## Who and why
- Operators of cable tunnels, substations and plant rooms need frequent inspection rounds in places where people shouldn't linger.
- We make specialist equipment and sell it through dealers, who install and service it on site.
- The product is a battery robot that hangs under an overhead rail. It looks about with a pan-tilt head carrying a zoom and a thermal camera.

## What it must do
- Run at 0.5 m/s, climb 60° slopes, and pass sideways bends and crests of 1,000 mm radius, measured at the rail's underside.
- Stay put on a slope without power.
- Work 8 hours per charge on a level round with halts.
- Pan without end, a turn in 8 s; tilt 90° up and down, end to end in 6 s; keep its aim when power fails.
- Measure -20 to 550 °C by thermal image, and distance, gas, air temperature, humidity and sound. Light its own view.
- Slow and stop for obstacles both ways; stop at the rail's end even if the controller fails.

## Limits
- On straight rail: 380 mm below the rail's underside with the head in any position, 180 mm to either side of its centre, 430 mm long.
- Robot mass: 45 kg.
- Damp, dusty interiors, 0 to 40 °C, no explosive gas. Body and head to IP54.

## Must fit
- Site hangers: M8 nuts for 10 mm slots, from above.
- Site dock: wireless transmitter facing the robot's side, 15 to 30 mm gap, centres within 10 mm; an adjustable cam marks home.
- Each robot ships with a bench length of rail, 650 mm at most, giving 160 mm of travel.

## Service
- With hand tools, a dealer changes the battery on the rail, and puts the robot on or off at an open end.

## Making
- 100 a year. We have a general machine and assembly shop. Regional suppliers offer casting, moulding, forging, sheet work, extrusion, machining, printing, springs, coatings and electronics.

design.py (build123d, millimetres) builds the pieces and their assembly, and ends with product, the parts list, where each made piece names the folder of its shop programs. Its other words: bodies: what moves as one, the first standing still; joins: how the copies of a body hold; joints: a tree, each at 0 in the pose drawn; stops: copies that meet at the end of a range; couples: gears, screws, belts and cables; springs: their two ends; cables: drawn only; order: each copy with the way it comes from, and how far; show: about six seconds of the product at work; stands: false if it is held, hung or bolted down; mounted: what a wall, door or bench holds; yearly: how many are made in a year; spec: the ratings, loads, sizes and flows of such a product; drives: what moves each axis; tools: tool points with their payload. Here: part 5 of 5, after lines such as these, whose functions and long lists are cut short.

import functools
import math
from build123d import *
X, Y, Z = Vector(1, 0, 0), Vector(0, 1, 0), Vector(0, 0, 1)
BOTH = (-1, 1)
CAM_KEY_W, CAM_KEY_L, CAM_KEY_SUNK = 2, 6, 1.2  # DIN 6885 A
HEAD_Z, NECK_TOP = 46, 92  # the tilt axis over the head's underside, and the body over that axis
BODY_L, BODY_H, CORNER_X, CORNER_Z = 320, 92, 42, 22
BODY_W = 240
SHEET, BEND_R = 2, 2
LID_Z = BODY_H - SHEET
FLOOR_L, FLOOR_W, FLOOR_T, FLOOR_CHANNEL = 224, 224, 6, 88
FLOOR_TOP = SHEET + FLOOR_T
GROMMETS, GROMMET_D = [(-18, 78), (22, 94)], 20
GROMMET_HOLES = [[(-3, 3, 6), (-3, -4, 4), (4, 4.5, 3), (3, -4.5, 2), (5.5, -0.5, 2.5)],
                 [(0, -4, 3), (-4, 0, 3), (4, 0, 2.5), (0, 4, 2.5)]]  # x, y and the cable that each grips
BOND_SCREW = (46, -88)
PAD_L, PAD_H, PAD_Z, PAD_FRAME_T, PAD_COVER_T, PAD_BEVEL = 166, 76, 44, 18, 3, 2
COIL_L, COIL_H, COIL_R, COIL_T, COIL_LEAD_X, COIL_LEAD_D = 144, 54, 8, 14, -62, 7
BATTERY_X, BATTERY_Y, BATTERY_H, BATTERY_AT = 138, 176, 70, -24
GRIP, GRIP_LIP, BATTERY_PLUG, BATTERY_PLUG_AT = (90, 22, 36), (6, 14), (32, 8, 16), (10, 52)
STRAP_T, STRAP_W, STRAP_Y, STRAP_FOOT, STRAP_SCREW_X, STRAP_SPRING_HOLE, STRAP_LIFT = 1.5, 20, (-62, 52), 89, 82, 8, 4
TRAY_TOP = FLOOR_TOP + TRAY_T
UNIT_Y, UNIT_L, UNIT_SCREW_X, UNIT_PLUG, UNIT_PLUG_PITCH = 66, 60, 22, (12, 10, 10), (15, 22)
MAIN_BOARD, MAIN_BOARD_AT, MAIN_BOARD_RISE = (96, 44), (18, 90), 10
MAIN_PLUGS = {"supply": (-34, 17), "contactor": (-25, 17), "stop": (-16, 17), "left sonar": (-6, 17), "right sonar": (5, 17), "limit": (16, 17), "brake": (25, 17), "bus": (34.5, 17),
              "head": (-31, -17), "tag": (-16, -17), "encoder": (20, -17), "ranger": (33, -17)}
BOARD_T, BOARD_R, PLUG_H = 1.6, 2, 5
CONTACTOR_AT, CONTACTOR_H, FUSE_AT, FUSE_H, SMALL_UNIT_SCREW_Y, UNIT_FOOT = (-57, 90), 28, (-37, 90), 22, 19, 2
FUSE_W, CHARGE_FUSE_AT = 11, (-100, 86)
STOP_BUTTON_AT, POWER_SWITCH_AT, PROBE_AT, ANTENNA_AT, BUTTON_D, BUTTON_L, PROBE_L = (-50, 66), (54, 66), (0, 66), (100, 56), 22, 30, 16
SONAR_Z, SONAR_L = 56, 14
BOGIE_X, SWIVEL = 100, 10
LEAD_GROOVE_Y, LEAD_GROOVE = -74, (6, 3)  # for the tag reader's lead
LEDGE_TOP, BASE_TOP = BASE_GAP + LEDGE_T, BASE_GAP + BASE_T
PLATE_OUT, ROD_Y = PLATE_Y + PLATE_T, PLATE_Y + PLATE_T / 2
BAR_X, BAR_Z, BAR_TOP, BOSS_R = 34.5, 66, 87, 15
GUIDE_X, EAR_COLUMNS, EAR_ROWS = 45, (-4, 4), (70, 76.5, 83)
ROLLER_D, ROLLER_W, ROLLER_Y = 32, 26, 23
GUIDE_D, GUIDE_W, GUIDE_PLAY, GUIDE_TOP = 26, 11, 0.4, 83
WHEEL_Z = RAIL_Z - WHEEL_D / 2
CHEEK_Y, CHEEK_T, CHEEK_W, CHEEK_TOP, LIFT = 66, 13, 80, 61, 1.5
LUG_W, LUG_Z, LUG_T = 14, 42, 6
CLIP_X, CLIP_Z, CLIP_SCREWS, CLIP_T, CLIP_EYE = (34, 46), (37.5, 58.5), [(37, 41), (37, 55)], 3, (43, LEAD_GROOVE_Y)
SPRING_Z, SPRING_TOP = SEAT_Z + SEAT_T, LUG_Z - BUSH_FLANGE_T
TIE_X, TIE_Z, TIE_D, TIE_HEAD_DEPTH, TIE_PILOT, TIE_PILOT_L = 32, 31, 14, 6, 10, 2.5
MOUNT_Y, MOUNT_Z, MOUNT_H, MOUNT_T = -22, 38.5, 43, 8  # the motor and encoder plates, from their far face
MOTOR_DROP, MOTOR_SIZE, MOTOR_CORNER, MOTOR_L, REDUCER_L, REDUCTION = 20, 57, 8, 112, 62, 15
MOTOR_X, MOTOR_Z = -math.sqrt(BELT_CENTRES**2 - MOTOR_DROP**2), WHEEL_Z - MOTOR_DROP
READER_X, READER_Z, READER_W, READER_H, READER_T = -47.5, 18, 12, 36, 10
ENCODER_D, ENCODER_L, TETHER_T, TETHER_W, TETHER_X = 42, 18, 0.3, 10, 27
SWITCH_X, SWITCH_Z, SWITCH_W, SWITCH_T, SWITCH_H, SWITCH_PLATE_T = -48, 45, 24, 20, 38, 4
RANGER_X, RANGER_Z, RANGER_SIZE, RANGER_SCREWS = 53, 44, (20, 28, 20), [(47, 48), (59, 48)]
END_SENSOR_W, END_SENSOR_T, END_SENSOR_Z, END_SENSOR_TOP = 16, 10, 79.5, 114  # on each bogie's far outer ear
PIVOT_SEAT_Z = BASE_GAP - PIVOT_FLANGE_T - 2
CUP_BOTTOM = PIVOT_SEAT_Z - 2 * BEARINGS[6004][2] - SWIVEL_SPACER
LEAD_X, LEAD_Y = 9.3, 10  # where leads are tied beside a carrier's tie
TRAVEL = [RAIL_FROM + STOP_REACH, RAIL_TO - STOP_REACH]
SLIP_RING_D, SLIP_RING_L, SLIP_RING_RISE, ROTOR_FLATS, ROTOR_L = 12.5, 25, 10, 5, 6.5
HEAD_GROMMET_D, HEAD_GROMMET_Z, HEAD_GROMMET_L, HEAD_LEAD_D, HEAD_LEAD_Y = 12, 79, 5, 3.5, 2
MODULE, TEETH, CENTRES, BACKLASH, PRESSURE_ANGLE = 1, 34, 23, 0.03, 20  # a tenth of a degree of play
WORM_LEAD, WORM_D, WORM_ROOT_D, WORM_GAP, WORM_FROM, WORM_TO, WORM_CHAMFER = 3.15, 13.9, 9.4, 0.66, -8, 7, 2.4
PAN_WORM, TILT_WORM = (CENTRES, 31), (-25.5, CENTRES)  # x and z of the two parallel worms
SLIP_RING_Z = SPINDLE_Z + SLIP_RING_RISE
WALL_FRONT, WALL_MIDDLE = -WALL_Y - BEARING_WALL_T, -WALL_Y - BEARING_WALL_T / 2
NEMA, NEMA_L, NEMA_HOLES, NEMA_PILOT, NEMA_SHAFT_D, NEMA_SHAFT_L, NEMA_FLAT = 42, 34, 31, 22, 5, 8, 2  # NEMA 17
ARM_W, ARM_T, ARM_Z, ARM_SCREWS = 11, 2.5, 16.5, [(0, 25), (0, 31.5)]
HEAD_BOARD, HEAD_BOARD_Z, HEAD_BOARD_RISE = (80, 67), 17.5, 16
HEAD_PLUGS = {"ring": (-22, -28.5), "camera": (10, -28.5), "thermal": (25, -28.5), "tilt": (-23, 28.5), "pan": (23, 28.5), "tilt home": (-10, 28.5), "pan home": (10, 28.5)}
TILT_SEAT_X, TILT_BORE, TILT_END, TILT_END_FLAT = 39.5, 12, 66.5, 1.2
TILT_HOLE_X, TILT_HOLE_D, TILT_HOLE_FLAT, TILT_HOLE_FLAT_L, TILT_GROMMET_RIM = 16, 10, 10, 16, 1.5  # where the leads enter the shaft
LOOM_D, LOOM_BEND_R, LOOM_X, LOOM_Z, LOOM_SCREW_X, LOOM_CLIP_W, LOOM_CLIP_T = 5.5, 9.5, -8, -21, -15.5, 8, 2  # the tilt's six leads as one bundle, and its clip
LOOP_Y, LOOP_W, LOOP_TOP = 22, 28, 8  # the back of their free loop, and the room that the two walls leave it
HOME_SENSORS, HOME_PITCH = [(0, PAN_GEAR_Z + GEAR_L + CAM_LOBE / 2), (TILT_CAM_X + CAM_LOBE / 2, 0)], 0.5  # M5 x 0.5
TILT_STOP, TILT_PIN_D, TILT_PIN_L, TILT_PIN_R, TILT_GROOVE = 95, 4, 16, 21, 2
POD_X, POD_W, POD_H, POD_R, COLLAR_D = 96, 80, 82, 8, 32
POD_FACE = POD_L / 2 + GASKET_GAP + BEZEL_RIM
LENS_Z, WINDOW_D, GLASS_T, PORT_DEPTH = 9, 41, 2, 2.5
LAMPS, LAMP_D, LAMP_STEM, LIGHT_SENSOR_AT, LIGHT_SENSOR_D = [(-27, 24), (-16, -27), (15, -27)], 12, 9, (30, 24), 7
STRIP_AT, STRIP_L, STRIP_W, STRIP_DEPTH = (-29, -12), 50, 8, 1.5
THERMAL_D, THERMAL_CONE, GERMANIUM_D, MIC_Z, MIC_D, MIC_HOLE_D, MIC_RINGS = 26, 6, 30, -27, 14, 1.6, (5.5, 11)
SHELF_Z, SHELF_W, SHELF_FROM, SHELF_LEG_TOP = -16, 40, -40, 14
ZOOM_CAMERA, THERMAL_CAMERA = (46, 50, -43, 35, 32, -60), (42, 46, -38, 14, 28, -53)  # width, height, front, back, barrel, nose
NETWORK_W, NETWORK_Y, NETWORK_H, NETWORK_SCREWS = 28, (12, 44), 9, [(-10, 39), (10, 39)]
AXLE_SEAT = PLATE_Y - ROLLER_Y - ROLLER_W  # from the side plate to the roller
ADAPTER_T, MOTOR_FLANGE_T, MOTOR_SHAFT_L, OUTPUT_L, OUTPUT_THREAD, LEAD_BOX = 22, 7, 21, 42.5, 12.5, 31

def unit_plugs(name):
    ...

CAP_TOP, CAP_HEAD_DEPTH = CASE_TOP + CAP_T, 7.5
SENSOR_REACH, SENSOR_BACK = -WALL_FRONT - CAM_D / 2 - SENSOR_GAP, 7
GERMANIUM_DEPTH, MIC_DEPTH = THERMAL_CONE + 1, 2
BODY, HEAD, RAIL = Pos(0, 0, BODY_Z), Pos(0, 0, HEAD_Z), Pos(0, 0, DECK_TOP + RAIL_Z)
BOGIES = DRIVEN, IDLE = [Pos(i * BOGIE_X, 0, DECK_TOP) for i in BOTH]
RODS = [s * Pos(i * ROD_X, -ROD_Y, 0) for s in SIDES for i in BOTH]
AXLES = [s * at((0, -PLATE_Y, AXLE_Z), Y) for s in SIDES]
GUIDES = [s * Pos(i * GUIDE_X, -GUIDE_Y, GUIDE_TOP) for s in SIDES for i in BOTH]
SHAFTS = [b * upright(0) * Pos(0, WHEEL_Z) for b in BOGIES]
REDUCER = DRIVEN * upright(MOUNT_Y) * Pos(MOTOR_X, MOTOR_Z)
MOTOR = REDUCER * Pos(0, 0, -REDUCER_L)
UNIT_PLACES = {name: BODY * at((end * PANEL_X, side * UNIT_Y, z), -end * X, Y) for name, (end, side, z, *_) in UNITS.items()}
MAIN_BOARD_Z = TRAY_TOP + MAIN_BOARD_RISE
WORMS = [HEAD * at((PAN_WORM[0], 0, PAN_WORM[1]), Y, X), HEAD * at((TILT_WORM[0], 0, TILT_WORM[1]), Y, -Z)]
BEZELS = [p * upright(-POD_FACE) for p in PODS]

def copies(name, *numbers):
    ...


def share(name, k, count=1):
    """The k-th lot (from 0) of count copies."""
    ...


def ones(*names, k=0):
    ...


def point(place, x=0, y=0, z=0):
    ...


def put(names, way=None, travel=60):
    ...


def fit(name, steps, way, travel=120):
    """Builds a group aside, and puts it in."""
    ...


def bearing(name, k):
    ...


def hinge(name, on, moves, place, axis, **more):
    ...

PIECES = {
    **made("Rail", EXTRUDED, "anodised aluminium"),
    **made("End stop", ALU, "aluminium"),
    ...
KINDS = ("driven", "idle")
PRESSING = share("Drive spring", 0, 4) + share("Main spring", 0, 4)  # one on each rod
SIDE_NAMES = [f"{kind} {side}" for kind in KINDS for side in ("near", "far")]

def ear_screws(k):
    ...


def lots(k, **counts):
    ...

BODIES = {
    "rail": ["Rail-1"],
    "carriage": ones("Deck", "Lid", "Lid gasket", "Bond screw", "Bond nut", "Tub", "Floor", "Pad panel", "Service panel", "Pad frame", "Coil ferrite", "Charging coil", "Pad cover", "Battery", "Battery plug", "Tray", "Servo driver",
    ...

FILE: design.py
# Screws, set screws and spring seats go in with removable threadlocker; the lid, the pivots, the head's cap, the pod hubs and all outer screws with sealant; worms, rod bushes and seals with grease
# Gaskets and cushions are drawn at their free thickness, into the faces that squeeze them
JOINS = [
    *[[f"Cable tie-{k + 1}", f"Tie-{n}", "tie"] for k, n in enumerate((2, 3, 4))],
    *[[c, "Deck-1", "press"] for c in ones("Motor grommet", "Sensor grommet") + share("Deck plug", 0, 4)],
    *[[f"{name}-{k + 1}", f"Cheek-{k // 2 * 2 + side}", "press"] for side, name in ((1, "Rod bush"), (2, "Float bush")) for k in range(4)],
    # One ring of each bearing is pressed, and the other slides
    *[[f"Roller bearing outer-{k + 1}", f"Roller core-{k // 2 + 1}", "press"] for k in range(8)],
    *[[f"Wheel bearing inner-{k + 1}", f"Wheel shaft-{k // 2 + 1}", "press"] for k in range(4)],
    *[[c, f"Swivel cup-{k}", "press"] for k in (1, 2) for c in (f"Swivel bearing outer-{2 * k}", f"Swivel seal-{k}")],
    *[[f"Head bearing outer-{k + 1}", seat, "press"] for k, seat in enumerate(2 * ["Head cap-1"] + 2 * ["Head case-1"])],
    *[[f"Worm bearing outer-{k + 1}", f"Worm housing-{k // 2 + 1}", "press"] for k in range(4)],
    *[[f"Tilt pin-{k}", f"Pod hub-{k}", "press"] for k in (1, 2)],
    *[[f"Pod hub-{k}", "Tilt shaft-1", "clamp"] for k in (1, 2)],
    *[[c, "Tilt shaft-1", "glue"] for c in copies("Tilt collar", 1, 2) + ["Home cam-2"]],  # medium retaining compound, which also seals
    ["Head grommet-1", "Pan spindle-1", "press"],
    ["Tilt grommet-1", "Tilt shaft-1", "press"],
    *[[f"Lip seal-{k + 1}", seat, "press"] for k, seat in enumerate(["Head cap-1"] + 2 * ["Head case-1"])],
    # Self-clinching nuts: the sheet flows into their undercut
    *[[f"Strap nut-{k + 1}", f"Battery strap-{k // 2 + 1}", "press"] for k in range(4)],
    *[[f"Panel nut-{k + 1}", ("Pad panel-1", "Service panel-1")[k // 4], "press"] for k in range(8)],
    *[[f"Pad nut-{k + 1}", "Pad panel-1", "press"] for k in range(4)],
    *[[c, on, "glue"] for c, on in zip(lots(0, Cushion=2, Panel_gasket=2, Lid_gasket=1), share("Battery strap", 0, 2) + ones("Pad panel", "Service panel", "Lid"))],  # self-adhesive
    ["Battery plug-1", "Battery-1", "press"],
    ["Slip ring-1", "Pan spindle-1", "glue"],
    *[[c, "Camera bezel-1", "glue"] for c in ones("Camera window", "Warm lamp", "Light sensor", "Light strip") + share("Lamp", 0, 2)],  # silicone, which also seals
    *[[c, "Thermal bezel-1", "glue"] for c in ones("Thermal window", "Microphone")],
]

JOINTS = [
    # The travel is that of the one length of rail drawn; on site it is the whole track, with the end stops at its ends
    {"name": "travel", "type": "slide", "on": "rail", "moves": "carriage", "at": point(RAIL), "axis": list(X), "range": TRAVEL},
    # A swivel turns only in the rail's bends, 6 degrees on a 1,000 mm radius
    *[hinge(f"{kind} swivel", "carriage", f"{kind} bogie", b * Pos(0, 0, (PIVOT_SEAT_Z + CUP_BOTTOM) / 2), Z, range=[-SWIVEL, SWIVEL]) for kind, b in zip(KINDS, BOGIES)],
    # With its rod nuts backed off 5, a carrier drops onto its base and the wheel is 1.5 clear: so the robot is put on its rail, or pushed along it without power
    # Off the rail, with the nuts set, a carrier stands 3.2 higher, which the rail's end ramps take down
    *[{"name": f"{kind} spring slide", "type": "slide", "on": f"{kind} bogie", "moves": f"{kind} carrier", "at": point(b, z=WHEEL_Z), "axis": list(Z), "range": [-LIFT, 0]} for kind, b in zip(KINDS, BOGIES)],
    *[hinge(f"{kind} wheel", f"{kind} carrier", f"{kind} wheel", s, Y) for kind, s in zip(KINDS, SHAFTS)],
    hinge("reducer output", "driven carrier", "reducer output", REDUCER, Y),
    hinge("drive rotor", "driven carrier", "drive rotor", MOTOR, Y),
    *[hinge(f"{side} roller", f"{KINDS[k // 2]} bogie", f"{side} roller", AXLES[k] * Pos(0, 0, AXLE_SEAT + ROLLER_W / 2), Y) for k, side in enumerate(SIDE_NAMES)],
    *[hinge(f"guide roller {k + 1}", f"{KINDS[k // 4]} bogie", f"guide roller {k + 1}", g * Pos(0, 0, -GUIDE_W / 2), Z) for k, g in enumerate(GUIDES)],
    # The slip ring lets the pan turn without end; one full turn is listed
    hinge("pan", "carriage", "head", HEAD * Pos(0, 0, CAP_TOP), Z, range=[-180, 180]),
    # The controller tilts 90 each way; the stops lie beyond
    hinge("tilt", "head", "pods", HEAD, X, range=[-TILT_STOP, TILT_STOP]),
    *[hinge(f"{axis} worm", "head", f"{axis} worm", w, Y) for axis, w in zip(("pan", "tilt"), WORMS)],
]

COUPLES = [
    *[{"follows": f"{kind} wheel", "drive": "travel", "between": [f"Wheel tread-{k + 1}", "Rail-1"], "friction": True} for k, kind in enumerate(KINDS)],
    *[{"follows": f"{side} roller", "drive": "travel", "between": [f"Roller tread-{k + 1}", "Rail-1"], "friction": True} for k, side in enumerate(SIDE_NAMES)],
    {"follows": "reducer output", "drive": "driven wheel", "between": ["Flanged pulley-1", "Pulley-1"], "belt": "Belt-1"},
    {"follows": "drive rotor", "drive": "reducer output", "ratio": REDUCTION, "between": ["Reducer input-1", "Reducer output-1"], "unit": True},
    {"follows": "pan worm", "drive": "pan", "ratio": TEETH, "between": ["Worm-1", "Worm wheel-1"]},
    {"follows": "tilt worm", "drive": "tilt", "ratio": TEETH, "between": ["Worm-2", "Worm wheel-2"]},
]


# Service on the rail
#   belt tension: belt guard off, the fork's three screws eased, the tension screws turned
#   belt: the body is slung from the rail and the rod nuts backed off; the near leg screws come out through the deck plugs' holes, behind the pad panel;
#         near rods, side plate and cheek come off, then the belt with its flanged pulley
#   wheel: the gearmotor is also taken out of its fork, and the wheel shaft is drawn out with the motor plate
def carrier_steps(k):
    wheel = [put(f"Wheel shaft-{k + 1}"), put(share("Key", k, 2), Z, 20), put(ones("Wheel core", "Wheel tread", k=k), Y, 130), put(f"Hub screw-{k + 1}", -Z, 30),
             put(bearing("Wheel bearing", 2 * k + 1), Y, 40)]
    gearmotor = [put("Motor plate-1"), put(ones("Reducer", "Reducer output", "Reducer input"), Y), put("Tension bar-1", -Y), put(share("Reducer screw", 0, 4), -Y),
                 put(share("Tension screw", 0, 2), Vector(MOTOR_X, 0, -MOTOR_DROP).normalized(), 30), put(ones("Drive motor", "Drive rotor"), Y), put(share("Motor screw", 0, 4), Y, 120)]
    drive = [*fit("gearmotor", gearmotor, -Y, 260), put("Pulley-1", -Y, 70), put("Hub screw-3", -Z, 40),
             *fit("belt set", [put("Flanged pulley-1"), {"put": ["Belt-1"], "in_place": "threaded"}], -Y, 70), put("Pulley washer-1", -Y), put("Pulley screw-1", -Y),
             # The tension screws are turned in evenly until a span has 320 N, and the three screws in the fork are tightened past pulley and belt
             put("Pulley guard-1", -Y, 70), put(share("Lug screw", 0, 2), -Y), put("Belt guard-1", -Y), put("Tag reader-1", -Y), put(share("Guard screw", 0, 2), -Y, 70)]
    encoder = [put("Encoder plate-1", -Y, 80), put(ones("Encoder", "Encoder hub", "Encoder tether"), -Y), put("Hub screw-4", -Z, 40), put(share("Tether screw", 0, 2), -Y)]
    return [put(f"Cheek-{2 * k + 2}"), put(share("Tie", k, 2), -Y), put(share("Tie screw", 2 * k + 1, 2), Y), *fit(f"{KINDS[k]} wheel set", wheel, -Y), *(encoder if k else drive),
            put(share("Tie spacer", k, 2), -Y, 70), put(bearing("Wheel bearing", 2 * k), -Y, 40), put(f"Cheek-{2 * k + 1}", -Y), put(share("Tie screw", 2 * k, 2), -Y),
            put(lots(k, Rod_bush=2, Float_bush=2), -Z, 30), put(PRESSING[4 * k:4 * k + 4], -Z), put(share("Spring seat", k, 4), -Z), put(share("Rebound spring", k, 4), Z),
            {"put": copies("Cable tie", *((2, 3) if k else (1,))), "in_place": "tied"}]


def side_steps(k):
    inward = Y if k % 2 == 0 else -Y
    roller = [put(ones("Roller core", "Roller tread", k=k)), put(bearing("Roller bearing", 2 * k), -inward, 20), put(f"Roller spacer-{k + 1}", inward, 30),
              put(bearing("Roller bearing", 2 * k + 1), inward, 20)]
    plate = [put(f"Side plate-{k + 1}"), put(f"Load axle-{k + 1}", inward), put(f"Axle washer-{k + 1}", -inward), put(f"Axle screw-{k + 1}", -inward),
             *fit(f"{SIDE_NAMES[k]} load roller", roller, inward), put(f"Roller washer-{k + 1}", inward), put(f"Roller screw-{k + 1}", inward)]
    return [*fit(f"{SIDE_NAMES[k]} side", plate, -inward), put(share("Spring rod", k, 2), Z, 120), put(share("Rod nut", k, 2), Z)]


def bogie_steps(k):
    base = [put(f"Bogie base-{k + 1}"), put(f"Stop screw-{k + 1}", Z, 30), put(f"Pivot-{k + 1}", -Z), put(share("Pivot screw", k, 4), Z)]
    steps = [*carrier_steps(k), *side_steps(2 * k), *side_steps(2 * k + 1), *fit(f"{KINDS[k]} base", base, -Z), put(share("Leg screw", k, 4), -Z), put(share("Foot screw", k, 4), Z, 120)]
    for n in range(4 * k, 4 * k + 4):
        guide = [put(f"Guide bracket-{n + 1}"), put(ones("Guide roller ring", "Guide roller tyre", k=n), -Z), put(f"Guide bolt-{n + 1}", -Z), put(f"Guide nut-{n + 1}", Z)]
        steps += fit(f"guide {n + 1}", guide, Z)
    steps += [put(ear_screws(2 * k), -Y, 30), put(ear_screws(2 * k + 1), Y, 30), put(f"End sensor-{k + 1}", Y), put(share("End sensor screw", k, 2), Y)]
    if k:
        steps += [put("Switch plate-1", -Y), put(share("Switch plate screw", 0, 4), -Y), put(ones("Limit switch", "Limit switch head"), -Y), put(share("Switch screw", 0, 2), -Y),
                  put("Ranger bracket-1", -Y), put(share("Ranger bracket screw", 0, 2), -Y), put("Laser ranger-1", X), put(share("Ranger screw", 0, 2), -Y)]
    else:
        steps += [put("Lead clip-1", -Y), put(share("Clip screw", 0, 2), -Y)]
    return steps


def pod_steps(k):
    out = X if k else -X
    bezel = [put("Thermal bezel-1"), put(ones("Thermal window", "Microphone"), Y)] if k else \
        [put("Camera bezel-1"), put(ones("Camera window", "Warm lamp", "Light sensor", "Light strip") + share("Lamp", 0, 2), -Y)]
    shelf = [put(f"Camera shelf-{k + 1}"), *([] if k else [put("Network bridge-1", -Z), put(share("Network screw", 0, 2), Z)])]
    back = [*shelf, put(f"Pod back-{k + 1}", Y), put(share("Shelf screw", k, 2), -Y, 120), put(f"Pod gasket-{k + 3}", -Y, 120),
            put(("Zoom camera-1", "Thermal camera-1")[k], Z), put(share("Camera screw", k, 4), -Z)]
    tube = [put(f"Pod-{k + 1}"), put(f"Pod hub-{k + 1}", Y, 100), put(share("Pod hub screw", k, 2), -out), put(f"Tilt pin-{k + 1}", -out), put(f"Breather-{k + 1}", Z, 20)]
    return [put(f"Tilt collar-{k + 1}", out), *fit(f"tube {k + 1}", tube, out), put(f"Clamp screw-{k + 1}", Y if k else -Y, 100),
            *fit(f"bezel {k + 1}", [*bezel, put(share("Pod tie", k, 4), Y), put(f"Pod gasket-{k + 1}", Y, 130)], -Y, 140), *fit(f"camera {k + 1}", back, Y, 160), put(share("Pod screw", k, 4), Y, 140),
            put(share("Pod floor screw", k, 4), -Z, 20)]


def housing_steps(k):
    return [put(f"Worm housing-{k + 1}"), put(bearing("Worm bearing", 2 * k), -Y, 20), put(f"Worm spacer-{k + 1}", Y, 20), put(bearing("Worm bearing", 2 * k + 1), Y, 20)]


def stepper_steps(k):
    return [put(ones("Stepper", "Stepper rotor", k=k)), put(f"Coupling-{k + 1}", -Y, 20), put(f"Coupling screw-{2 * k + 2}", (X, -Z)[k], 20)]


MOTOR_SET = [put("Motor wall-1"), *[step for k in (0, 1) for step in fit(f"stepper {k + 1}", stepper_steps(k), Y)], put(share("Stepper screw", 0, 8), -Y)]
BEARING_SET = [put("Bearing wall-1"), *[step for k in (0, 1) for step in fit(f"housing {k + 1}", housing_steps(k), -Y)], put(share("Housing screw", 1, 2), -Y),
               put(share("Head board leg", 0, 4), -Y)]
GEAR_SET = [
    put("Head cap-1"), put(bearing("Head bearing", 1), -Z), put(ones("Inner spacer", "Outer spacer"), -Z), put(bearing("Head bearing", 0), -Z), put(share("Pan keeper", 0, 2), -Z),
    put("Lip seal-1", Z), put("Pan spindle-1", Z, 90), {"put": ["Cam key-1"], "path": [list(X * CAM_KEY_W), list(Z * -60)]}, put("Home cam-1", -Z), put("Worm wheel-1", -Z),
    put("Tab washer-3", -Z), put("Locknut-3", -Z), put("Wheel set screw-1", -Y, 80),
    put(ones("Slip ring", "Slip ring rotor"), -Z), put("Head grommet-1", Z, 20),
    {"group": "bearing set", "steps": BEARING_SET}, {"put": ["@bearing set"], "path": [list(Z * -2), list(Y * -60)]}, put(share("Wall screw", 0, 4), Z),
    {"put": ["Worm-1"], "path": [list(Y * 8 * WORM_LEAD), list(X * 60)], "lead": WORM_LEAD, "at": point(WORMS[0])}, put("Worm-2", Y, 100), put(share("Worm nut", 0, 2), -Y),
    # The pan's mesh is set in the open: its housing is pushed back on the jack screw, jacked in to the backlash, and locked
    put("Jack screw-1", X, 20), put(share("Housing screw", 0, 2), -Y),
    *fit("motor set", MOTOR_SET, Y), put(share("Wall screw", 1, 4), Z), put("Coupling screw-1", X), put("Coupling screw-3", -Z),
    put(share("Home sensor", 0, 2), -Y), {"put": ["Rotor arm-1"], "path": [list(Z * -12), list(Y * -60)]}, put(share("Arm screw", 0, 2), -Y), put("Head board-1", -Y), put(share("Board screw", 1, 4), -Y),
]
HEAD_STEPS = [
    put("Head case-1"), put(share("Case dowel", 0, 2), Z, 20), put(bearing("Head bearing", 2), -X), {"put": ["Worm wheel-2"], "path": [list(X * 5), list(Z * -70)]},
    *fit("keyed shaft", [put("Tilt shaft-1"), put("Cam key-2", -Z, 20)], X, 160), put("Tilt grommet-1", -Z),
    put("Home cam-2", X), put(bearing("Head bearing", 3), X), put("Wheel set screw-2", -Z), put("Lip seal-2", -X), put("Lip seal-3", X),
    # The tilt's mesh is set from outside: the backlash is read at the shaft's end with the cap screws tight, and the shims are changed to suit
    *fit("gear set", GEAR_SET, Z), put("Cap shim-1", -X), put("Cap shim-2", X), put(share("Cap screw", 0, 4), Z),
    put("Loom clip-1", -Z), put("Loom screw-1", -Z), put("Case gasket-1", -Z), put("Head cover-1", -Z), put(share("Cover screw", 0, 4), -Z),
    put("Neck-1", Z), put(share("Spindle screw", 0, 4), Z), put("Neck seal-1", Z, 20), *pod_steps(0), *pod_steps(1),
]


def panel_steps(k):
    way = -X if k else X
    return [put(("Pad panel-1", "Service panel-1")[k]), put(share("Panel nut", 2 * k, 2), way, 20), put(share("Panel nut", 2 * k + 1, 2), -way, 20), put(f"Panel gasket-{k + 1}", -Y if k else Y, 30)]


LOWER_STEPS = [
    put("Tub-1"), put("Floor-1", Z, 100), put(share("Strap spring", 0, 4), Z, 100), put("Charge fuse-1", Z, 100), put(share("Holder screw", 0, 2), Z, 100),
    *[step for k in (0, 1) for step in fit(f"strap {k + 1}", [put(f"Battery strap-{k + 1}"), put(share("Strap nut", k, 2), Z, 20), put(f"Cushion-{k + 1}", -Z, 80)], Z)],
    put("Sonar-1", -X, 30), put("Button nut-4", X, 30), put("Sonar-2", X, 30), put("Button nut-5", -X, 30),
]
TRAY_STEPS = [put("Tray-1"), put(share("Board leg", 0, 4), Z), put(ones("Contactor", "Main fuse", "Main board"), Z), put(lots(0, Contactor_screw=4, Board_screw=4), Z)]
# All that follows goes in through the open sides or from below, and comes out again on the rail; the panels' leads have slack for 100 of pull-out, and are plugged before the panels go on
FITTING_STEPS = [
    *fit("pan-tilt head", HEAD_STEPS, -Z), put(share("Head bolt", 0, 4), -Z, 160),
    put(ones("Servo driver", "Router", "Converter"), Y, 100), put(ones("Charger", "Computer"), -Y, 100), put(share("Unit screw", 0, 4), -X, 20), put(copies("Unit screw", *range(5, 11)), X, 20),
    # The straps stand on their springs, their screws only started, until the battery is in
    {**put("Battery-1", -Y, 200), "aside": {c: [0, 0, STRAP_LIFT] for c in lots(0, Battery_strap=2, Strap_nut=4, Cushion=2)}}, put(share("Strap screw", 0, 4), -Z, 20),
    *fit("electrics tray", TRAY_STEPS, Y), put(share("Tray screw", 0, 2), -Z, 20), put("Battery plug-1", Y, 70),
    *fit("pad side", [*panel_steps(0), put(share("Pad nut", 0, 4), Y, 20), put("Pad gasket-1", -Y), put("Pad frame-1", -Y), put(ones("Coil ferrite", "Charging coil"), -Y),
                      put("Pad gasket-2", -Y), put("Pad cover-1", -Y), put(share("Pad screw", 0, 4), -Y)], -Y),
    *fit("service side", [*panel_steps(1), put(ones("Stop button", "Power switch", "Air sensor", "Antenna"), Y), put(lots(0, Button_nut=3, Antenna_nut=1), -Y)], Y),
    put(copies("Panel screw", 1, 2, 7, 8), -X, 20), put(copies("Panel screw", 3, 4, 5, 6), X, 20),
]
ROBOT_STEPS = [
    put("Deck-1"), put("Lid-1", -Z), put("Lid gasket-1", -Z), put("Bond screw-1", Z, 30), put("Bond nut-1", -Z, 20), put(ones("Motor grommet", "Sensor grommet"), Z, 20), put(share("Post", 0, 4), -Z), put(share("Deck screw", 0, 4), Z),
    *[step for k in (0, 1) for step in (
        *fit(f"{KINDS[k]} cup", [put(f"Swivel cup-{k + 1}"), put(bearing("Swivel bearing", 2 * k + 1), -Z, 80), put(ones("Pivot spacer", "Cup spacer", k=k), -Z),
                                 put(bearing("Swivel bearing", 2 * k), -Z), put(share("Cup keeper", k, 2), -Z), put(ones("Swivel seal", "Cup seal", k=k), Z, 20)], -Z),
        put(share("Cup screw", k, 4), -Z), *fit(f"{KINDS[k]} truck", bogie_steps(k), Z), put(f"Tab washer-{k + 1}", -Z), put(f"Locknut-{k + 1}", -Z))],
    put(share("Deck plug", 0, 4), -Z, 20), *fit("lower body", LOWER_STEPS, -Z), put(share("Floor screw", 0, 4), -Z), *FITTING_STEPS,
]
ORDER = [put("Rail-1"), *fit("robot", ROBOT_STEPS, X, 570),
         *[step for k, way in enumerate((-X, X)) for step in (*fit(f"stop {k + 1}", [put(f"End stop-{k + 1}"), put(f"Buffer-{k + 1}", -way)], way), put(share("End stop screw", k, 2), -Z),
                                                               put(f"End flag-{k + 1}", Y), put(share("Flag screw", k, 2), Z, 20))]]


def cable(d, *legs, colour="black"):
    """A leg is a body, a place and corners in that place, which are rounded to over three diameters, or to their fourth number. Corners on no body hang free, as slack."""
    way = [(body, Vector(point(place, x, y, z)), r[0] if r else 3.2 * d) for body, place, *points in legs for x, y, z, *r in points]
    runs = [(b[1] - a[1]).normalized() for a, b in zip(way, way[1:])]
    through = [(*way[0][:2], runs[0])]
    for (body, p, r), a, b in zip(way[1:], runs, runs[1:]):
        setback = r * math.tan(math.radians(a.get_angle(b)) / 2)
        if body:
            through += [(body, p, a)] if a == b else [(body, p - a * setback, a), (body, p + b * setback, b)]
    through.append((*way[-1][:2], runs[-1]))
    return {"d": d, "finish": f"{colour} rubber", "through": [[body, [round(v, 2) for v in p], [round(v, 4) for v in run]] for body, p, run in through]}


def body_leg(*points):
    return "carriage", BODY, *points


def head_leg(*points):
    return "head", HEAD, *points


def pods_leg(*points):
    return "pods", HEAD, *points


def unit_plug(name, n, out, aside=0):
    """From a unit's n-th plug, straight out."""
    x, y, z = unit_plugs(name)[n]
    return [tuple(point(BODY.inverse() * UNIT_PLACES[name], x + aside, y, z + UNIT_PLUG[2] + along)) for along in (0, out)]


def battery_plug(dx, dz, out):
    return [(BATTERY_PLUG_AT[0] + dx, BATTERY_AT + BATTERY_Y / 2 + BATTERY_PLUG[1] + along, BATTERY_PLUG_AT[1] + dz) for along in (0, out)]


def terminal(x, y, top, z):
    """Up from the contactor or the fuse holder."""
    return [(x, y, TRAY_TOP + top), (x, y, z)]


def charge_terminal(dy, z):
    return [(CHARGE_FUSE_AT[0], CHARGE_FUSE_AT[1] + dy, height) for height in (FLOOR_TOP + FUSE_H, z)]


def behind_panel(place, length, out, dx=0, dz=0):
    """From the back of a device in the service panel."""
    return [(place[0] + dx, BODY_W / 2 - length - along, place[1] + dz) for along in (0, out)]


def main_plug(name, z, dx=0):
    x, y = (a + b for a, b in zip(MAIN_BOARD_AT, MAIN_PLUGS[name]))
    return [(x + dx, y, height) for height in (MAIN_BOARD_Z + BOARD_T + PLUG_H, z)]


def head_plug(name, y, dx=0):
    x, z = HEAD_PLUGS[name]
    return [(x + dx, depth, HEAD_BOARD_Z + z) for depth in (WALL_FRONT - HEAD_BOARD_RISE - BOARD_T - PLUG_H, y)]


def back(points):
    return points[::-1]


def tied(side, dz):
    """Along a carrier's tie, through its cable tie."""
    return [(side * (TIE_X + LEAD_X), LEAD_Y + dy, TIE_Z + dz) for dy in (-20, 20)]


def grommet(k, n, *heights):
    dx, dy, _ = GROMMET_HOLES[k][n]
    return [(GROMMETS[k][0] + dx, GROMMETS[k][1] + dy, z) for z in heights]


def behind_bezel(place, y, aside=0):
    """From a lamp or sensor in the camera bezel back to y."""
    return [(place[0] - POD_X + aside, v, place[1] + aside) for v in ((STRIP_DEPTH if place == STRIP_AT else LAMP_STEM) - POD_FACE, y)]


def head_lead(side, x):
    """From the slip ring up through the spindle, along the floor's channel, and up out of its end as far as x."""
    foot, y, z = FLOOR_CHANNEL - 8, side * HEAD_LEAD_Y, SHEET + FLOOR_T / 2
    return [(0, y, SLIP_RING_Z + SLIP_RING_L - NECK_TOP), (0, y, z), (foot, y, z), (x, y, z + 0.6 * (x - foot))]


def sonar_lead(end, out):
    return [(end * (BODY_L / 2 - SONAR_L - along), 0, SONAR_Z) for along in (0, out)]


def coil_lead(x):
    """Through the pad panel, and along between it and the battery as far as x."""
    return [(COIL_LEAD_X, COIL_T - PAD_FRAME_T - BODY_W / 2, PAD_Z), *[(along, 5.5 - BODY_W / 2, PAD_Z) for along in (COIL_LEAD_X, x)]]


def bond_lead(x):
    return [(along, BOND_SCREW[1], BOND_Z) for along in (BOND_SCREW[0] + 3.5, x)]


def end_lead(end, z):
    """Down from a bogie's end sensor, and along its far side plate."""
    return [(end * GUIDE_X, END_LEAD_Y, END_SENSOR_Z), (end * GUIDE_X, END_LEAD_Y, z), (-end * 10, END_LEAD_Y, z)]


def rotor_lead(side, y):
    """Straight down from the slip ring's rotor, and forward over the tilt shaft as far as y."""
    return [(side * 1.3, *p) for p in ((0, SLIP_RING_Z - ROTOR_L), (0, ROTOR_Z), (y, ROTOR_Z))]


LOOM = {"network": (0, 1.45), "camera": (-1.65, -0.2), "thermal": (1.65, -0.2), "light": (0, -0.9), "red": (-0.6, -2.1), "black": (0.6, -2.1)}  # each lead's place in the grommet


def loom(name, y, x):
    """A lead of the tilt's bundle, from y in front of the clip to x in the shaft.
    Only clip and grommet hold it: the 83 between them hang free as a U, drawn at rest, which rolls along under the shaft as the pods tilt."""
    a, b = LOOM[name]
    z, lane = LOOM_Z + b, 2 + (a if x < 0 else -a)
    return (head_leg((LOOM_X - a, y, z), (LOOM_X - a, LOOP_Y + a, z, LOOM_BEND_R + a), (TILT_HOLE_X + a, LOOP_Y + a, z, LOOM_BEND_R + a)), (None, HEAD, (TILT_HOLE_X + a, b, z)),
            pods_leg((TILT_HOLE_X + a, b, -TILT_HOLE_FLAT - TILT_GROMMET_RIM), (TILT_HOLE_X + a, b, lane, lane + TILT_BORE / 2), (x, b, lane)))


def bridge_port(y):
    return [(x - POD_X, y, SHELF_Z - SHEET - NETWORK_H / 2) for x in (POD_X - 70.3, NETWORK_W / 2)]


LEAD_BOX_X, LEAD_BOX_Y, END_LEAD_Y = MOTOR_X + LEAD_BOX, MOUNT_Y + REDUCER_L + MOTOR_L - 10, PLATE_OUT + END_SENSOR_T / 2
GROOVE_Z, BOND_Z = BASE_TOP - LEAD_GROOVE[1] + 1.2, LID_Z - 1.6
ROTOR_Z, SENSOR_Y, ZOOM_BACK, THERMAL_BACK = ARM_Z - 1.7, WALL_FRONT - SENSOR_BACK, ZOOM_CAMERA[3], THERMAL_CAMERA[3]
PAIR, LAMP_CHAIN = [(-1.2, "red"), (1.2, "black")], [LAMPS[2], LAMPS[1], STRIP_AT, LAMPS[0]]

# Supply rails
#   battery 25.2 V: battery plug > 20 A fuse > power switch > contactor, and > 5 A fuse > converter and main board J1
#   charge 29.4 V, 3.4 A: charger > the power switch's second pole > 5 A charge fuse, on 0.75 mm2, > 20 A fuse, on 2.5 mm2, > battery plug
#   the frame is bonded to the computer's ground at the bond screw
#   drive 25.2 V, 13 A, 22 A for a second: contactor > servo driver, on 2.5 mm2; the driver feeds the two end sensors
#   control 25.2 V, 3 A: main board F1 > J6 > slip ring (two circuits each for plus and minus) > head board J1
#   stop loop 25.2 V, 1.1 A: F1 > stop button (J2) > contactor coil, brake and, over the slip ring, both stepper drivers
#   12 V, 5 A: converter > router and computer > air sensor; 12 V, 2 A: head board U4 > cameras, network bridge and lamps
#   5 V, 1 A: U1 of each board > its controller, the wheel encoder, tag reader, ranger, sonars, home sensors and light sensor
# Motors, brake and sensors
#   drive motor and its encoder: servo driver, by the motor and feedback cables through the left grommet
#   brake: main board Q2 and J5; contactor coil: Q1 and J4; both drop when the stop loop opens
#   end sensors: the servo driver's overtravel inputs, which stop the motor without the controller and let it only back off
#   limit switch J3: the controller halts at the dock's cam, and takes it as the travel's datum
#   sonars J12 and J13, one looking each way past body and head: the controller slows at 1.5 m and halts at 0.5 m
#   wheel encoder J8, tag reader J9, ranger J10; RS-485 on J7 joins servo driver, air sensor and computer, and on J6 the head board
#   the stop button (JST VH, 2 pins) and the RS-485 lead (JST XH, 3 pins) fit only their own sockets; sockets that take the same plug have the same pin-out
#   tilt stepper: head board A1 and J2; pan stepper: A2 and J3; home sensors J4 and J5; lamps: Q1 and J6
#   both cameras: Ethernet to the network bridge, and from it over the slip ring to the router; the zoom camera takes the microphone
CABLES = [
    # Power; here and below, each lead to a side panel lies in a service loop
    cable(3.5, body_leg(*battery_plug(-11, -3, 14), *back(terminal(-37, 79, FUSE_H, 47))), colour="red"),
    cable(3.5, body_leg(*terminal(-37, 87, FUSE_H, 73), (-10, 97, 91), (26, 76, 41), *back(behind_panel(POWER_SWITCH_AT, BUTTON_L, 22, -5, -4))), colour="red"),
    cable(3.5, body_leg(*behind_panel(POWER_SWITCH_AT, BUTTON_L, 14, 5, -4), (-75, 65, 85), (-77, 69, 66), *back(terminal(-51, 82, CONTACTOR_H, 49))), colour="red"),
    cable(3.5, body_leg(*terminal(-64, 82, CONTACTOR_H, 58), *back(unit_plug("servo", 2, 4))), colour="red"),
    cable(3.5, body_leg(*battery_plug(-11, 3, 4), (-9, 92, 49), *back(unit_plug("servo", 1, 9)))),
    cable(2, body_leg(*terminal(-51, 98, CONTACTOR_H, 47), (-39, 100, 51), *back(terminal(-37, 94, FUSE_H, 40))), colour="red"),
    cable(2, body_leg(*terminal(-34.5, 101, FUSE_H, 49), *back(main_plug("supply", 36, -1.25))), colour="red"),
    cable(2, body_leg(*battery_plug(4, -4, 4), *back(main_plug("supply", 36, 1.25)))),
    cable(2, body_leg(*terminal(-39.5, 101, FUSE_H, 50), *back(unit_plug("converter", 3, 22))), colour="red"),
    cable(2, body_leg(*battery_plug(11, 0, 11), *back(unit_plug("converter", 2, 4)))),
    cable(2.8, body_leg(*coil_lead(-74), (-117, -106, 33), (-91, -46, 13), (-86, -42, 28), *back(unit_plug("charger", 0, 6)))),
    cable(2, body_leg(*unit_plug("charger", 1, 6, -2), (-88, -15, 21), (-103, 56, 21), (21, 93, 53), (17, 83, 87), *back(behind_panel(POWER_SWITCH_AT, BUTTON_L, 25, 5, 4))), colour="red"),

    cable(2, body_leg(*behind_panel(POWER_SWITCH_AT, BUTTON_L, 5, -5, 4), (31, 78, 68), (-35, 116, 80), *back(charge_terminal(-6, 75))), colour="red"),
    cable(3.5, body_leg(*charge_terminal(6, 46), (-70, 91, 50), *back(terminal(-40, 84, FUSE_H, 46))), colour="red"),
    cable(2, body_leg(*unit_plug("charger", 1, 8, 2), (-123, -2, 16), (-61, 81, 54), (-33, 92, 57), *back(battery_plug(-4, 4, 7)))),
    cable(3, body_leg(*unit_plug("converter", 0, 12), (119, -14, 7), *back(unit_plug("computer", 3, 16)))),
    cable(2, body_leg(*unit_plug("converter", 1, 7), *back(unit_plug("router", 2, 7)))),
    cable(2, body_leg(*bond_lead(62), *back(unit_plug("computer", 0, 4))), colour="green"),
    # Network, bus, sonars and stop loop
    cable(3, body_leg(*unit_plug("computer", 2, 23), (139, -5, 73), *back(unit_plug("router", 1, 18))), colour="blue"),
    cable(3, body_leg(*unit_plug("computer", 1, 8), (77, -14, 28), (107, 107, 23), (79, 88, 91), (38, 88, 67), *back(behind_panel(PROBE_AT, PROBE_L, 8, 5))), colour="grey"),
    cable(2.5, body_leg(*behind_panel(PROBE_AT, PROBE_L, 30, -5), (47, 87, 81), (30, 117, 58), *back(main_plug("bus", 34, -1.5))), colour="grey"),
    cable(2.5, body_leg(*main_plug("bus", 36, 1.5), (26, 106, 57), *back(unit_plug("servo", 3, 27))), colour="grey"),
    cable(2, body_leg(*behind_panel(ANTENNA_AT, 12, 3), (97, 57, 29), (85, 59, 37), (74, 83, 66), *back(unit_plug("router", 3, 9)))),
    cable(2, body_leg(*sonar_lead(-1, 4), (-58, 87, 52), *back(main_plug("left sonar", 42, 2)))),
    cable(2, body_leg(*sonar_lead(1, 4), (80, 64, 45), *back(main_plug("right sonar", 37)))),
    cable(2.5, body_leg(*behind_panel(STOP_BUTTON_AT, BUTTON_L, 9), (29, 89, 57), (24, 113, 49), *back(main_plug("stop", 51))), colour="yellow"),
    cable(2, body_leg(*terminal(-57, 94, CONTACTOR_H, 48), (-52, 110, 50), *back(main_plug("contactor", 36))), colour="yellow"),
    # The slip ring's own leads
    cable(HEAD_LEAD_D, body_leg(*main_plug("head", 44), (75, 83, 37), *back(head_lead(1, 93))), colour="grey"),
    cable(HEAD_LEAD_D, body_leg(*unit_plug("router", 0, 8), (95, 31, 32), *back(head_lead(-1, 92))), colour="blue"),
    # Driven bogie: motor, feedback, brake, tag reader and end sensor
    cable(6, ("driven carrier", DRIVEN, (LEAD_BOX_X, LEAD_BOX_Y, 34), (-10, LEAD_BOX_Y, 34)), (None, DRIVEN, (30, 130, 70), (66, 102, 76)),
          body_leg((-24, 88, 142), *grommet(0, 0, 108, 70), *back(unit_plug("servo", 6, 21)))),
    cable(4, ("driven carrier", DRIVEN, (LEAD_BOX_X, LEAD_BOX_Y, 26), (-10, LEAD_BOX_Y, 26)), (None, DRIVEN, (40, 104, 24), (64, 74, 32)),
          body_leg(*grommet(0, 1, 111, 77), (-68, 68, 70), *back(unit_plug("servo", 4, 4)))),
    cable(3, ("driven carrier", DRIVEN, (LEAD_BOX_X, LEAD_BOX_Y, 19), (-10, LEAD_BOX_Y, 19)), (None, DRIVEN, (42, 114, 18), (78, 96, 26)),
          body_leg(*grommet(0, 2, 110, 79), *back(main_plug("brake", 36)))),
    cable(2, ("driven carrier", DRIVEN, (READER_X, LEAD_GROOVE_Y, READER_Z), (READER_X, LEAD_GROOVE_Y, GROOVE_Z), (*CLIP_EYE, GROOVE_Z), (*CLIP_EYE, 64), (52, -56, 62), (50, -40, 36), *tied(1, 0)),
          (None, DRIVEN, (52, 58, 36), (76, 72, 28)),
          body_leg(*grommet(0, 3, 108, 74), (-3, 78, 42), *back(main_plug("tag", 36)))),
    cable(2.5, ("driven bogie", DRIVEN, *end_lead(-1, 60)), (None, DRIVEN, (50, 112, 52), (96, 92, 44)),
          body_leg(*grommet(0, 4, 122, 67), *back(unit_plug("servo", 5, 4)))),
    # Idle bogie: wheel encoder, limit switch, ranger and end sensor
    cable(3, ("idle carrier", IDLE, (-ENCODER_D / 2, -44, WHEEL_Z), (-50, -44, WHEEL_Z), *tied(-1, 1.6)), (None, IDLE, (-50, 66, 42), (-74, 88, 26)),
          body_leg(*grommet(1, 0, 108, 81), *back(main_plug("encoder", 36)))),
    cable(3, ("idle bogie", IDLE, (-53, -110, SWITCH_Z), (-53, -110, 29), (-53, -45, 29)), ("idle carrier", IDLE, *tied(-1, -1.6)), (None, IDLE, (-58, 66, 24), (-82, 90, 20)),
          body_leg(*grommet(1, 1, 107, 86), *back(main_plug("limit", 40)))),
    cable(2.5, ("idle bogie", IDLE, (60.5, -73, RANGER_Z + RANGER_SIZE[2]), (60.5, -73, 79), (78, -73, 79), (76, -73, 42), (52, -58, 32)), ("idle carrier", IDLE, *tied(1, 0)),
          ("idle bogie", IDLE, (50, 66, 30), (50, 106, 30), (0, 106, 28)), (None, IDLE, (-50, 112, 28), (-70, 100, 22)),
          body_leg(*grommet(1, 2, 107, 84), *back(main_plug("ranger", 49)))),
    cable(2.5, ("idle bogie", IDLE, *end_lead(1, 60)), (None, IDLE, (-44, 116, 56), (-74, 108, 40)),
          body_leg(*grommet(1, 3, 116, 80), (-45, 95, 81), *back(unit_plug("servo", 7, 4)))),
    # In the head
    cable(2.5, head_leg(*rotor_lead(-1, -32), (-22, -34, -30), (-22, -57, -30), *back(head_plug("ring", -57))), colour="grey"),
    *[cable(2.5, head_leg((x, 50, z - NEMA / 2), (x, 50, -34), (1.5 * x, -59, -34), (1.5 * x, -59, 24), *back(head_plug(name, -59))), colour="red")
      for name, (x, z) in (("pan", PAN_WORM), ("tilt", TILT_WORM))],
    *[cable(1.4, head_leg((x, SENSOR_Y, z), (x, -37, z), (44, -37, via), (44, -54, via), (i * 30, -54, 38), *back(head_plug(name, -54))))
      for name, i, via, (x, z) in zip(("pan home", "tilt home"), (1, -1), (38, 8), HOME_SENSORS)],
    # Through the tilt shaft to the pods, in fine-stranded wire for constant flexing
    cable(2.5, head_leg(*rotor_lead(1, -35)), *loom("network", -35, -70.3), pods_leg((-70.3, 16, 14), (-67, 33, -14), *bridge_port(33)), colour="blue"),
    cable(2, pods_leg(*back(bridge_port(40)), (-70.3, 43, 20), (-90, 43, 20), (-90, ZOOM_BACK, 20)), colour="blue"),
    cable(1.2, pods_leg((-POD_X - NETWORK_W / 2, 40, -22.5), (-121, 40, -22.5), (-121, 41, -8), (-108, 41, -8), (-108, ZOOM_BACK, -8)), colour="red"),
    cable(2, head_leg(*head_plug("camera", -56, -4.5), (-5, -53, -18)), *loom("camera", -25, -70.3), pods_leg((-70.3, 19, -6), (-70.3, 38, -10), (-96, 43, -8), (-96, ZOOM_BACK, -8)), colour="red"),
    cable(1, head_leg(*head_plug("camera", -53, -1.2), (-7, -60, -20)), *loom("red", -43, -70.9), pods_leg((-70.9, -14, -16), *back(behind_bezel(LAMPS[2], -42, -1.2))), colour="red"),
    cable(1, head_leg(*head_plug("camera", -56, 1.2), (-7, -57, -16)), *loom("black", -46, -70.9), pods_leg((-70.9, -18, -17), *back(behind_bezel(LAMPS[2], -42, 1.2)))),
    cable(1.5, head_leg(*head_plug("camera", -56, 4.5), (6, -53, -16)), *loom("light", -44, -70.3), pods_leg((-70.3, -3, 23), *back(behind_bezel(LIGHT_SENSOR_AT, -42)))),
    cable(2, head_leg(*head_plug("thermal", -56), (2, -50, -22), (-11, -43, -26)), *loom("thermal", -25, 71), pods_leg((71, 16, -3), (96, 26, -6), (96, THERMAL_BACK, -6)), colour="red"),
    cable(1.8, pods_leg((96, THERMAL_BACK, 8), (96, 26, 8), (71, 26, 7), (71, 4.2, 0), (-70.3, 4.2, -1), (-70.3, 14, 2), (-67, 26, -12), *bridge_port(26)), colour="blue"),
    cable(1.2, pods_leg((POD_X, MIC_DEPTH + 5 - POD_FACE, MIC_Z), (POD_X, -42, MIC_Z), (71, -30, -22), (71, -3.8, 0), (-69, -3.8, 0), (-68.8, -24, 2), (-73, -24, 2))),
    *[cable(1, pods_leg(*behind_bezel(a, -45, e), *back(behind_bezel(b, -45, e))), colour=colour) for a, b in zip(LAMP_CHAIN, LAMP_CHAIN[1:]) for e, colour in PAIR],
]

product = {
    "name": "Rail-mounted inspection robot",
    "yearly": 100,
    "pieces": PIECES,
    "bodies": BODIES,
    "joins": JOINS,
    "joints": JOINTS,
    "couples": COUPLES,
    "stops": [
        {"joint": "travel", "at": TRAVEL[0], "between": ["Roller tread-2", "Buffer-1"]},
        {"joint": "travel", "at": TRAVEL[1], "between": ["Roller tread-4", "Buffer-2"]},
        *[{"joint": f"{kind} swivel", "at": i * SWIVEL, "between": [f"Stop screw-{k + 1}", "Deck-1"]} for k, kind in enumerate(KINDS) for i in BOTH],
        *[{"joint": "tilt", "at": i * TILT_STOP, "between": ["Tilt pin-1", "Head case-1"]} for i in BOTH],
        *[{"joint": f"{kind} spring slide", "at": -LIFT, "between": [f"Cheek-{2 * k + 1}", f"Bogie base-{k + 1}"]} for k, kind in enumerate(KINDS)],
        *[{"joint": f"{kind} spring slide", "at": 0, "between": [f"Wheel tread-{k + 1}", "Rail-1"]} for k, kind in enumerate(KINDS)],
    ],
    "springs": [
        *[{"copy": PRESSING[k], "from": [f"{KINDS[k // 4]} bogie", point(r, z=SPRING_Z)], "to": [f"{KINDS[k // 4]} carrier", point(r, z=SPRING_TOP)]} for k, r in enumerate(RODS)],
        *[{"copy": f"Rebound spring-{k + 1}", "from": [f"{KINDS[k // 4]} carrier", point(r, z=LUG_Z + LUG_T)], "to": [f"{KINDS[k // 4]} bogie", point(r, z=BAR_Z)]} for k, r in enumerate(RODS)],
    ],
    "drives": [
        {"joint": "travel", "by": ["Drive motor-1", "Drive rotor-1"], "rated": 430, "peak": 660, "speed": 500, "brake": True},
        # 0.16 N m at 340 rpm x 34 x 0.4; at rest the worms' 4.8 degree lead locks, and the steppers hold them against shaking
        {"joint": "pan", "by": ["Stepper-1", "Stepper rotor-1"], "rated": 2.2, "peak": 3.4, "speed": 60},
        {"joint": "tilt", "by": ["Stepper-2", "Stepper rotor-2"], "rated": 2.2, "peak": 3.4, "speed": 40},
    ],
    # The two cameras are the payload and are drawn; the robot carries nothing more
    "tools": [{"on": "Camera bezel-1", "at": point(BEZELS[0], y=LENS_Z), "payload_kg": 0}, {"on": "Thermal bezel-1", "at": point(BEZELS[1], y=LENS_Z), "payload_kg": 0}],
    # The supply rails, and each motor, brake and sensor with its driver and cable, are listed above CABLES
    "cables": CABLES,
    "order": ORDER,
    "show": [
        {"move": {"travel": -65, "pan": -40, "tilt": 25}, "seconds": 1.3},
        {"move": {"tilt": 80}, "seconds": 0.7},
        {"move": {"travel": 40, "pan": 50, "tilt": 15}, "seconds": 1.6},
        {"move": {"pan": 180, "tilt": -30}, "seconds": 1.2},
        {"move": {"travel": 0, "pan": 0, "tilt": 0}, "seconds": 1.4},
    ],
    "stands": False,
    "mounted": ["Rail-1"],
    "spec": {"grams": 40000 + 5600, "volts": 25.2, "watts": 50, "run_hours": 8},
}
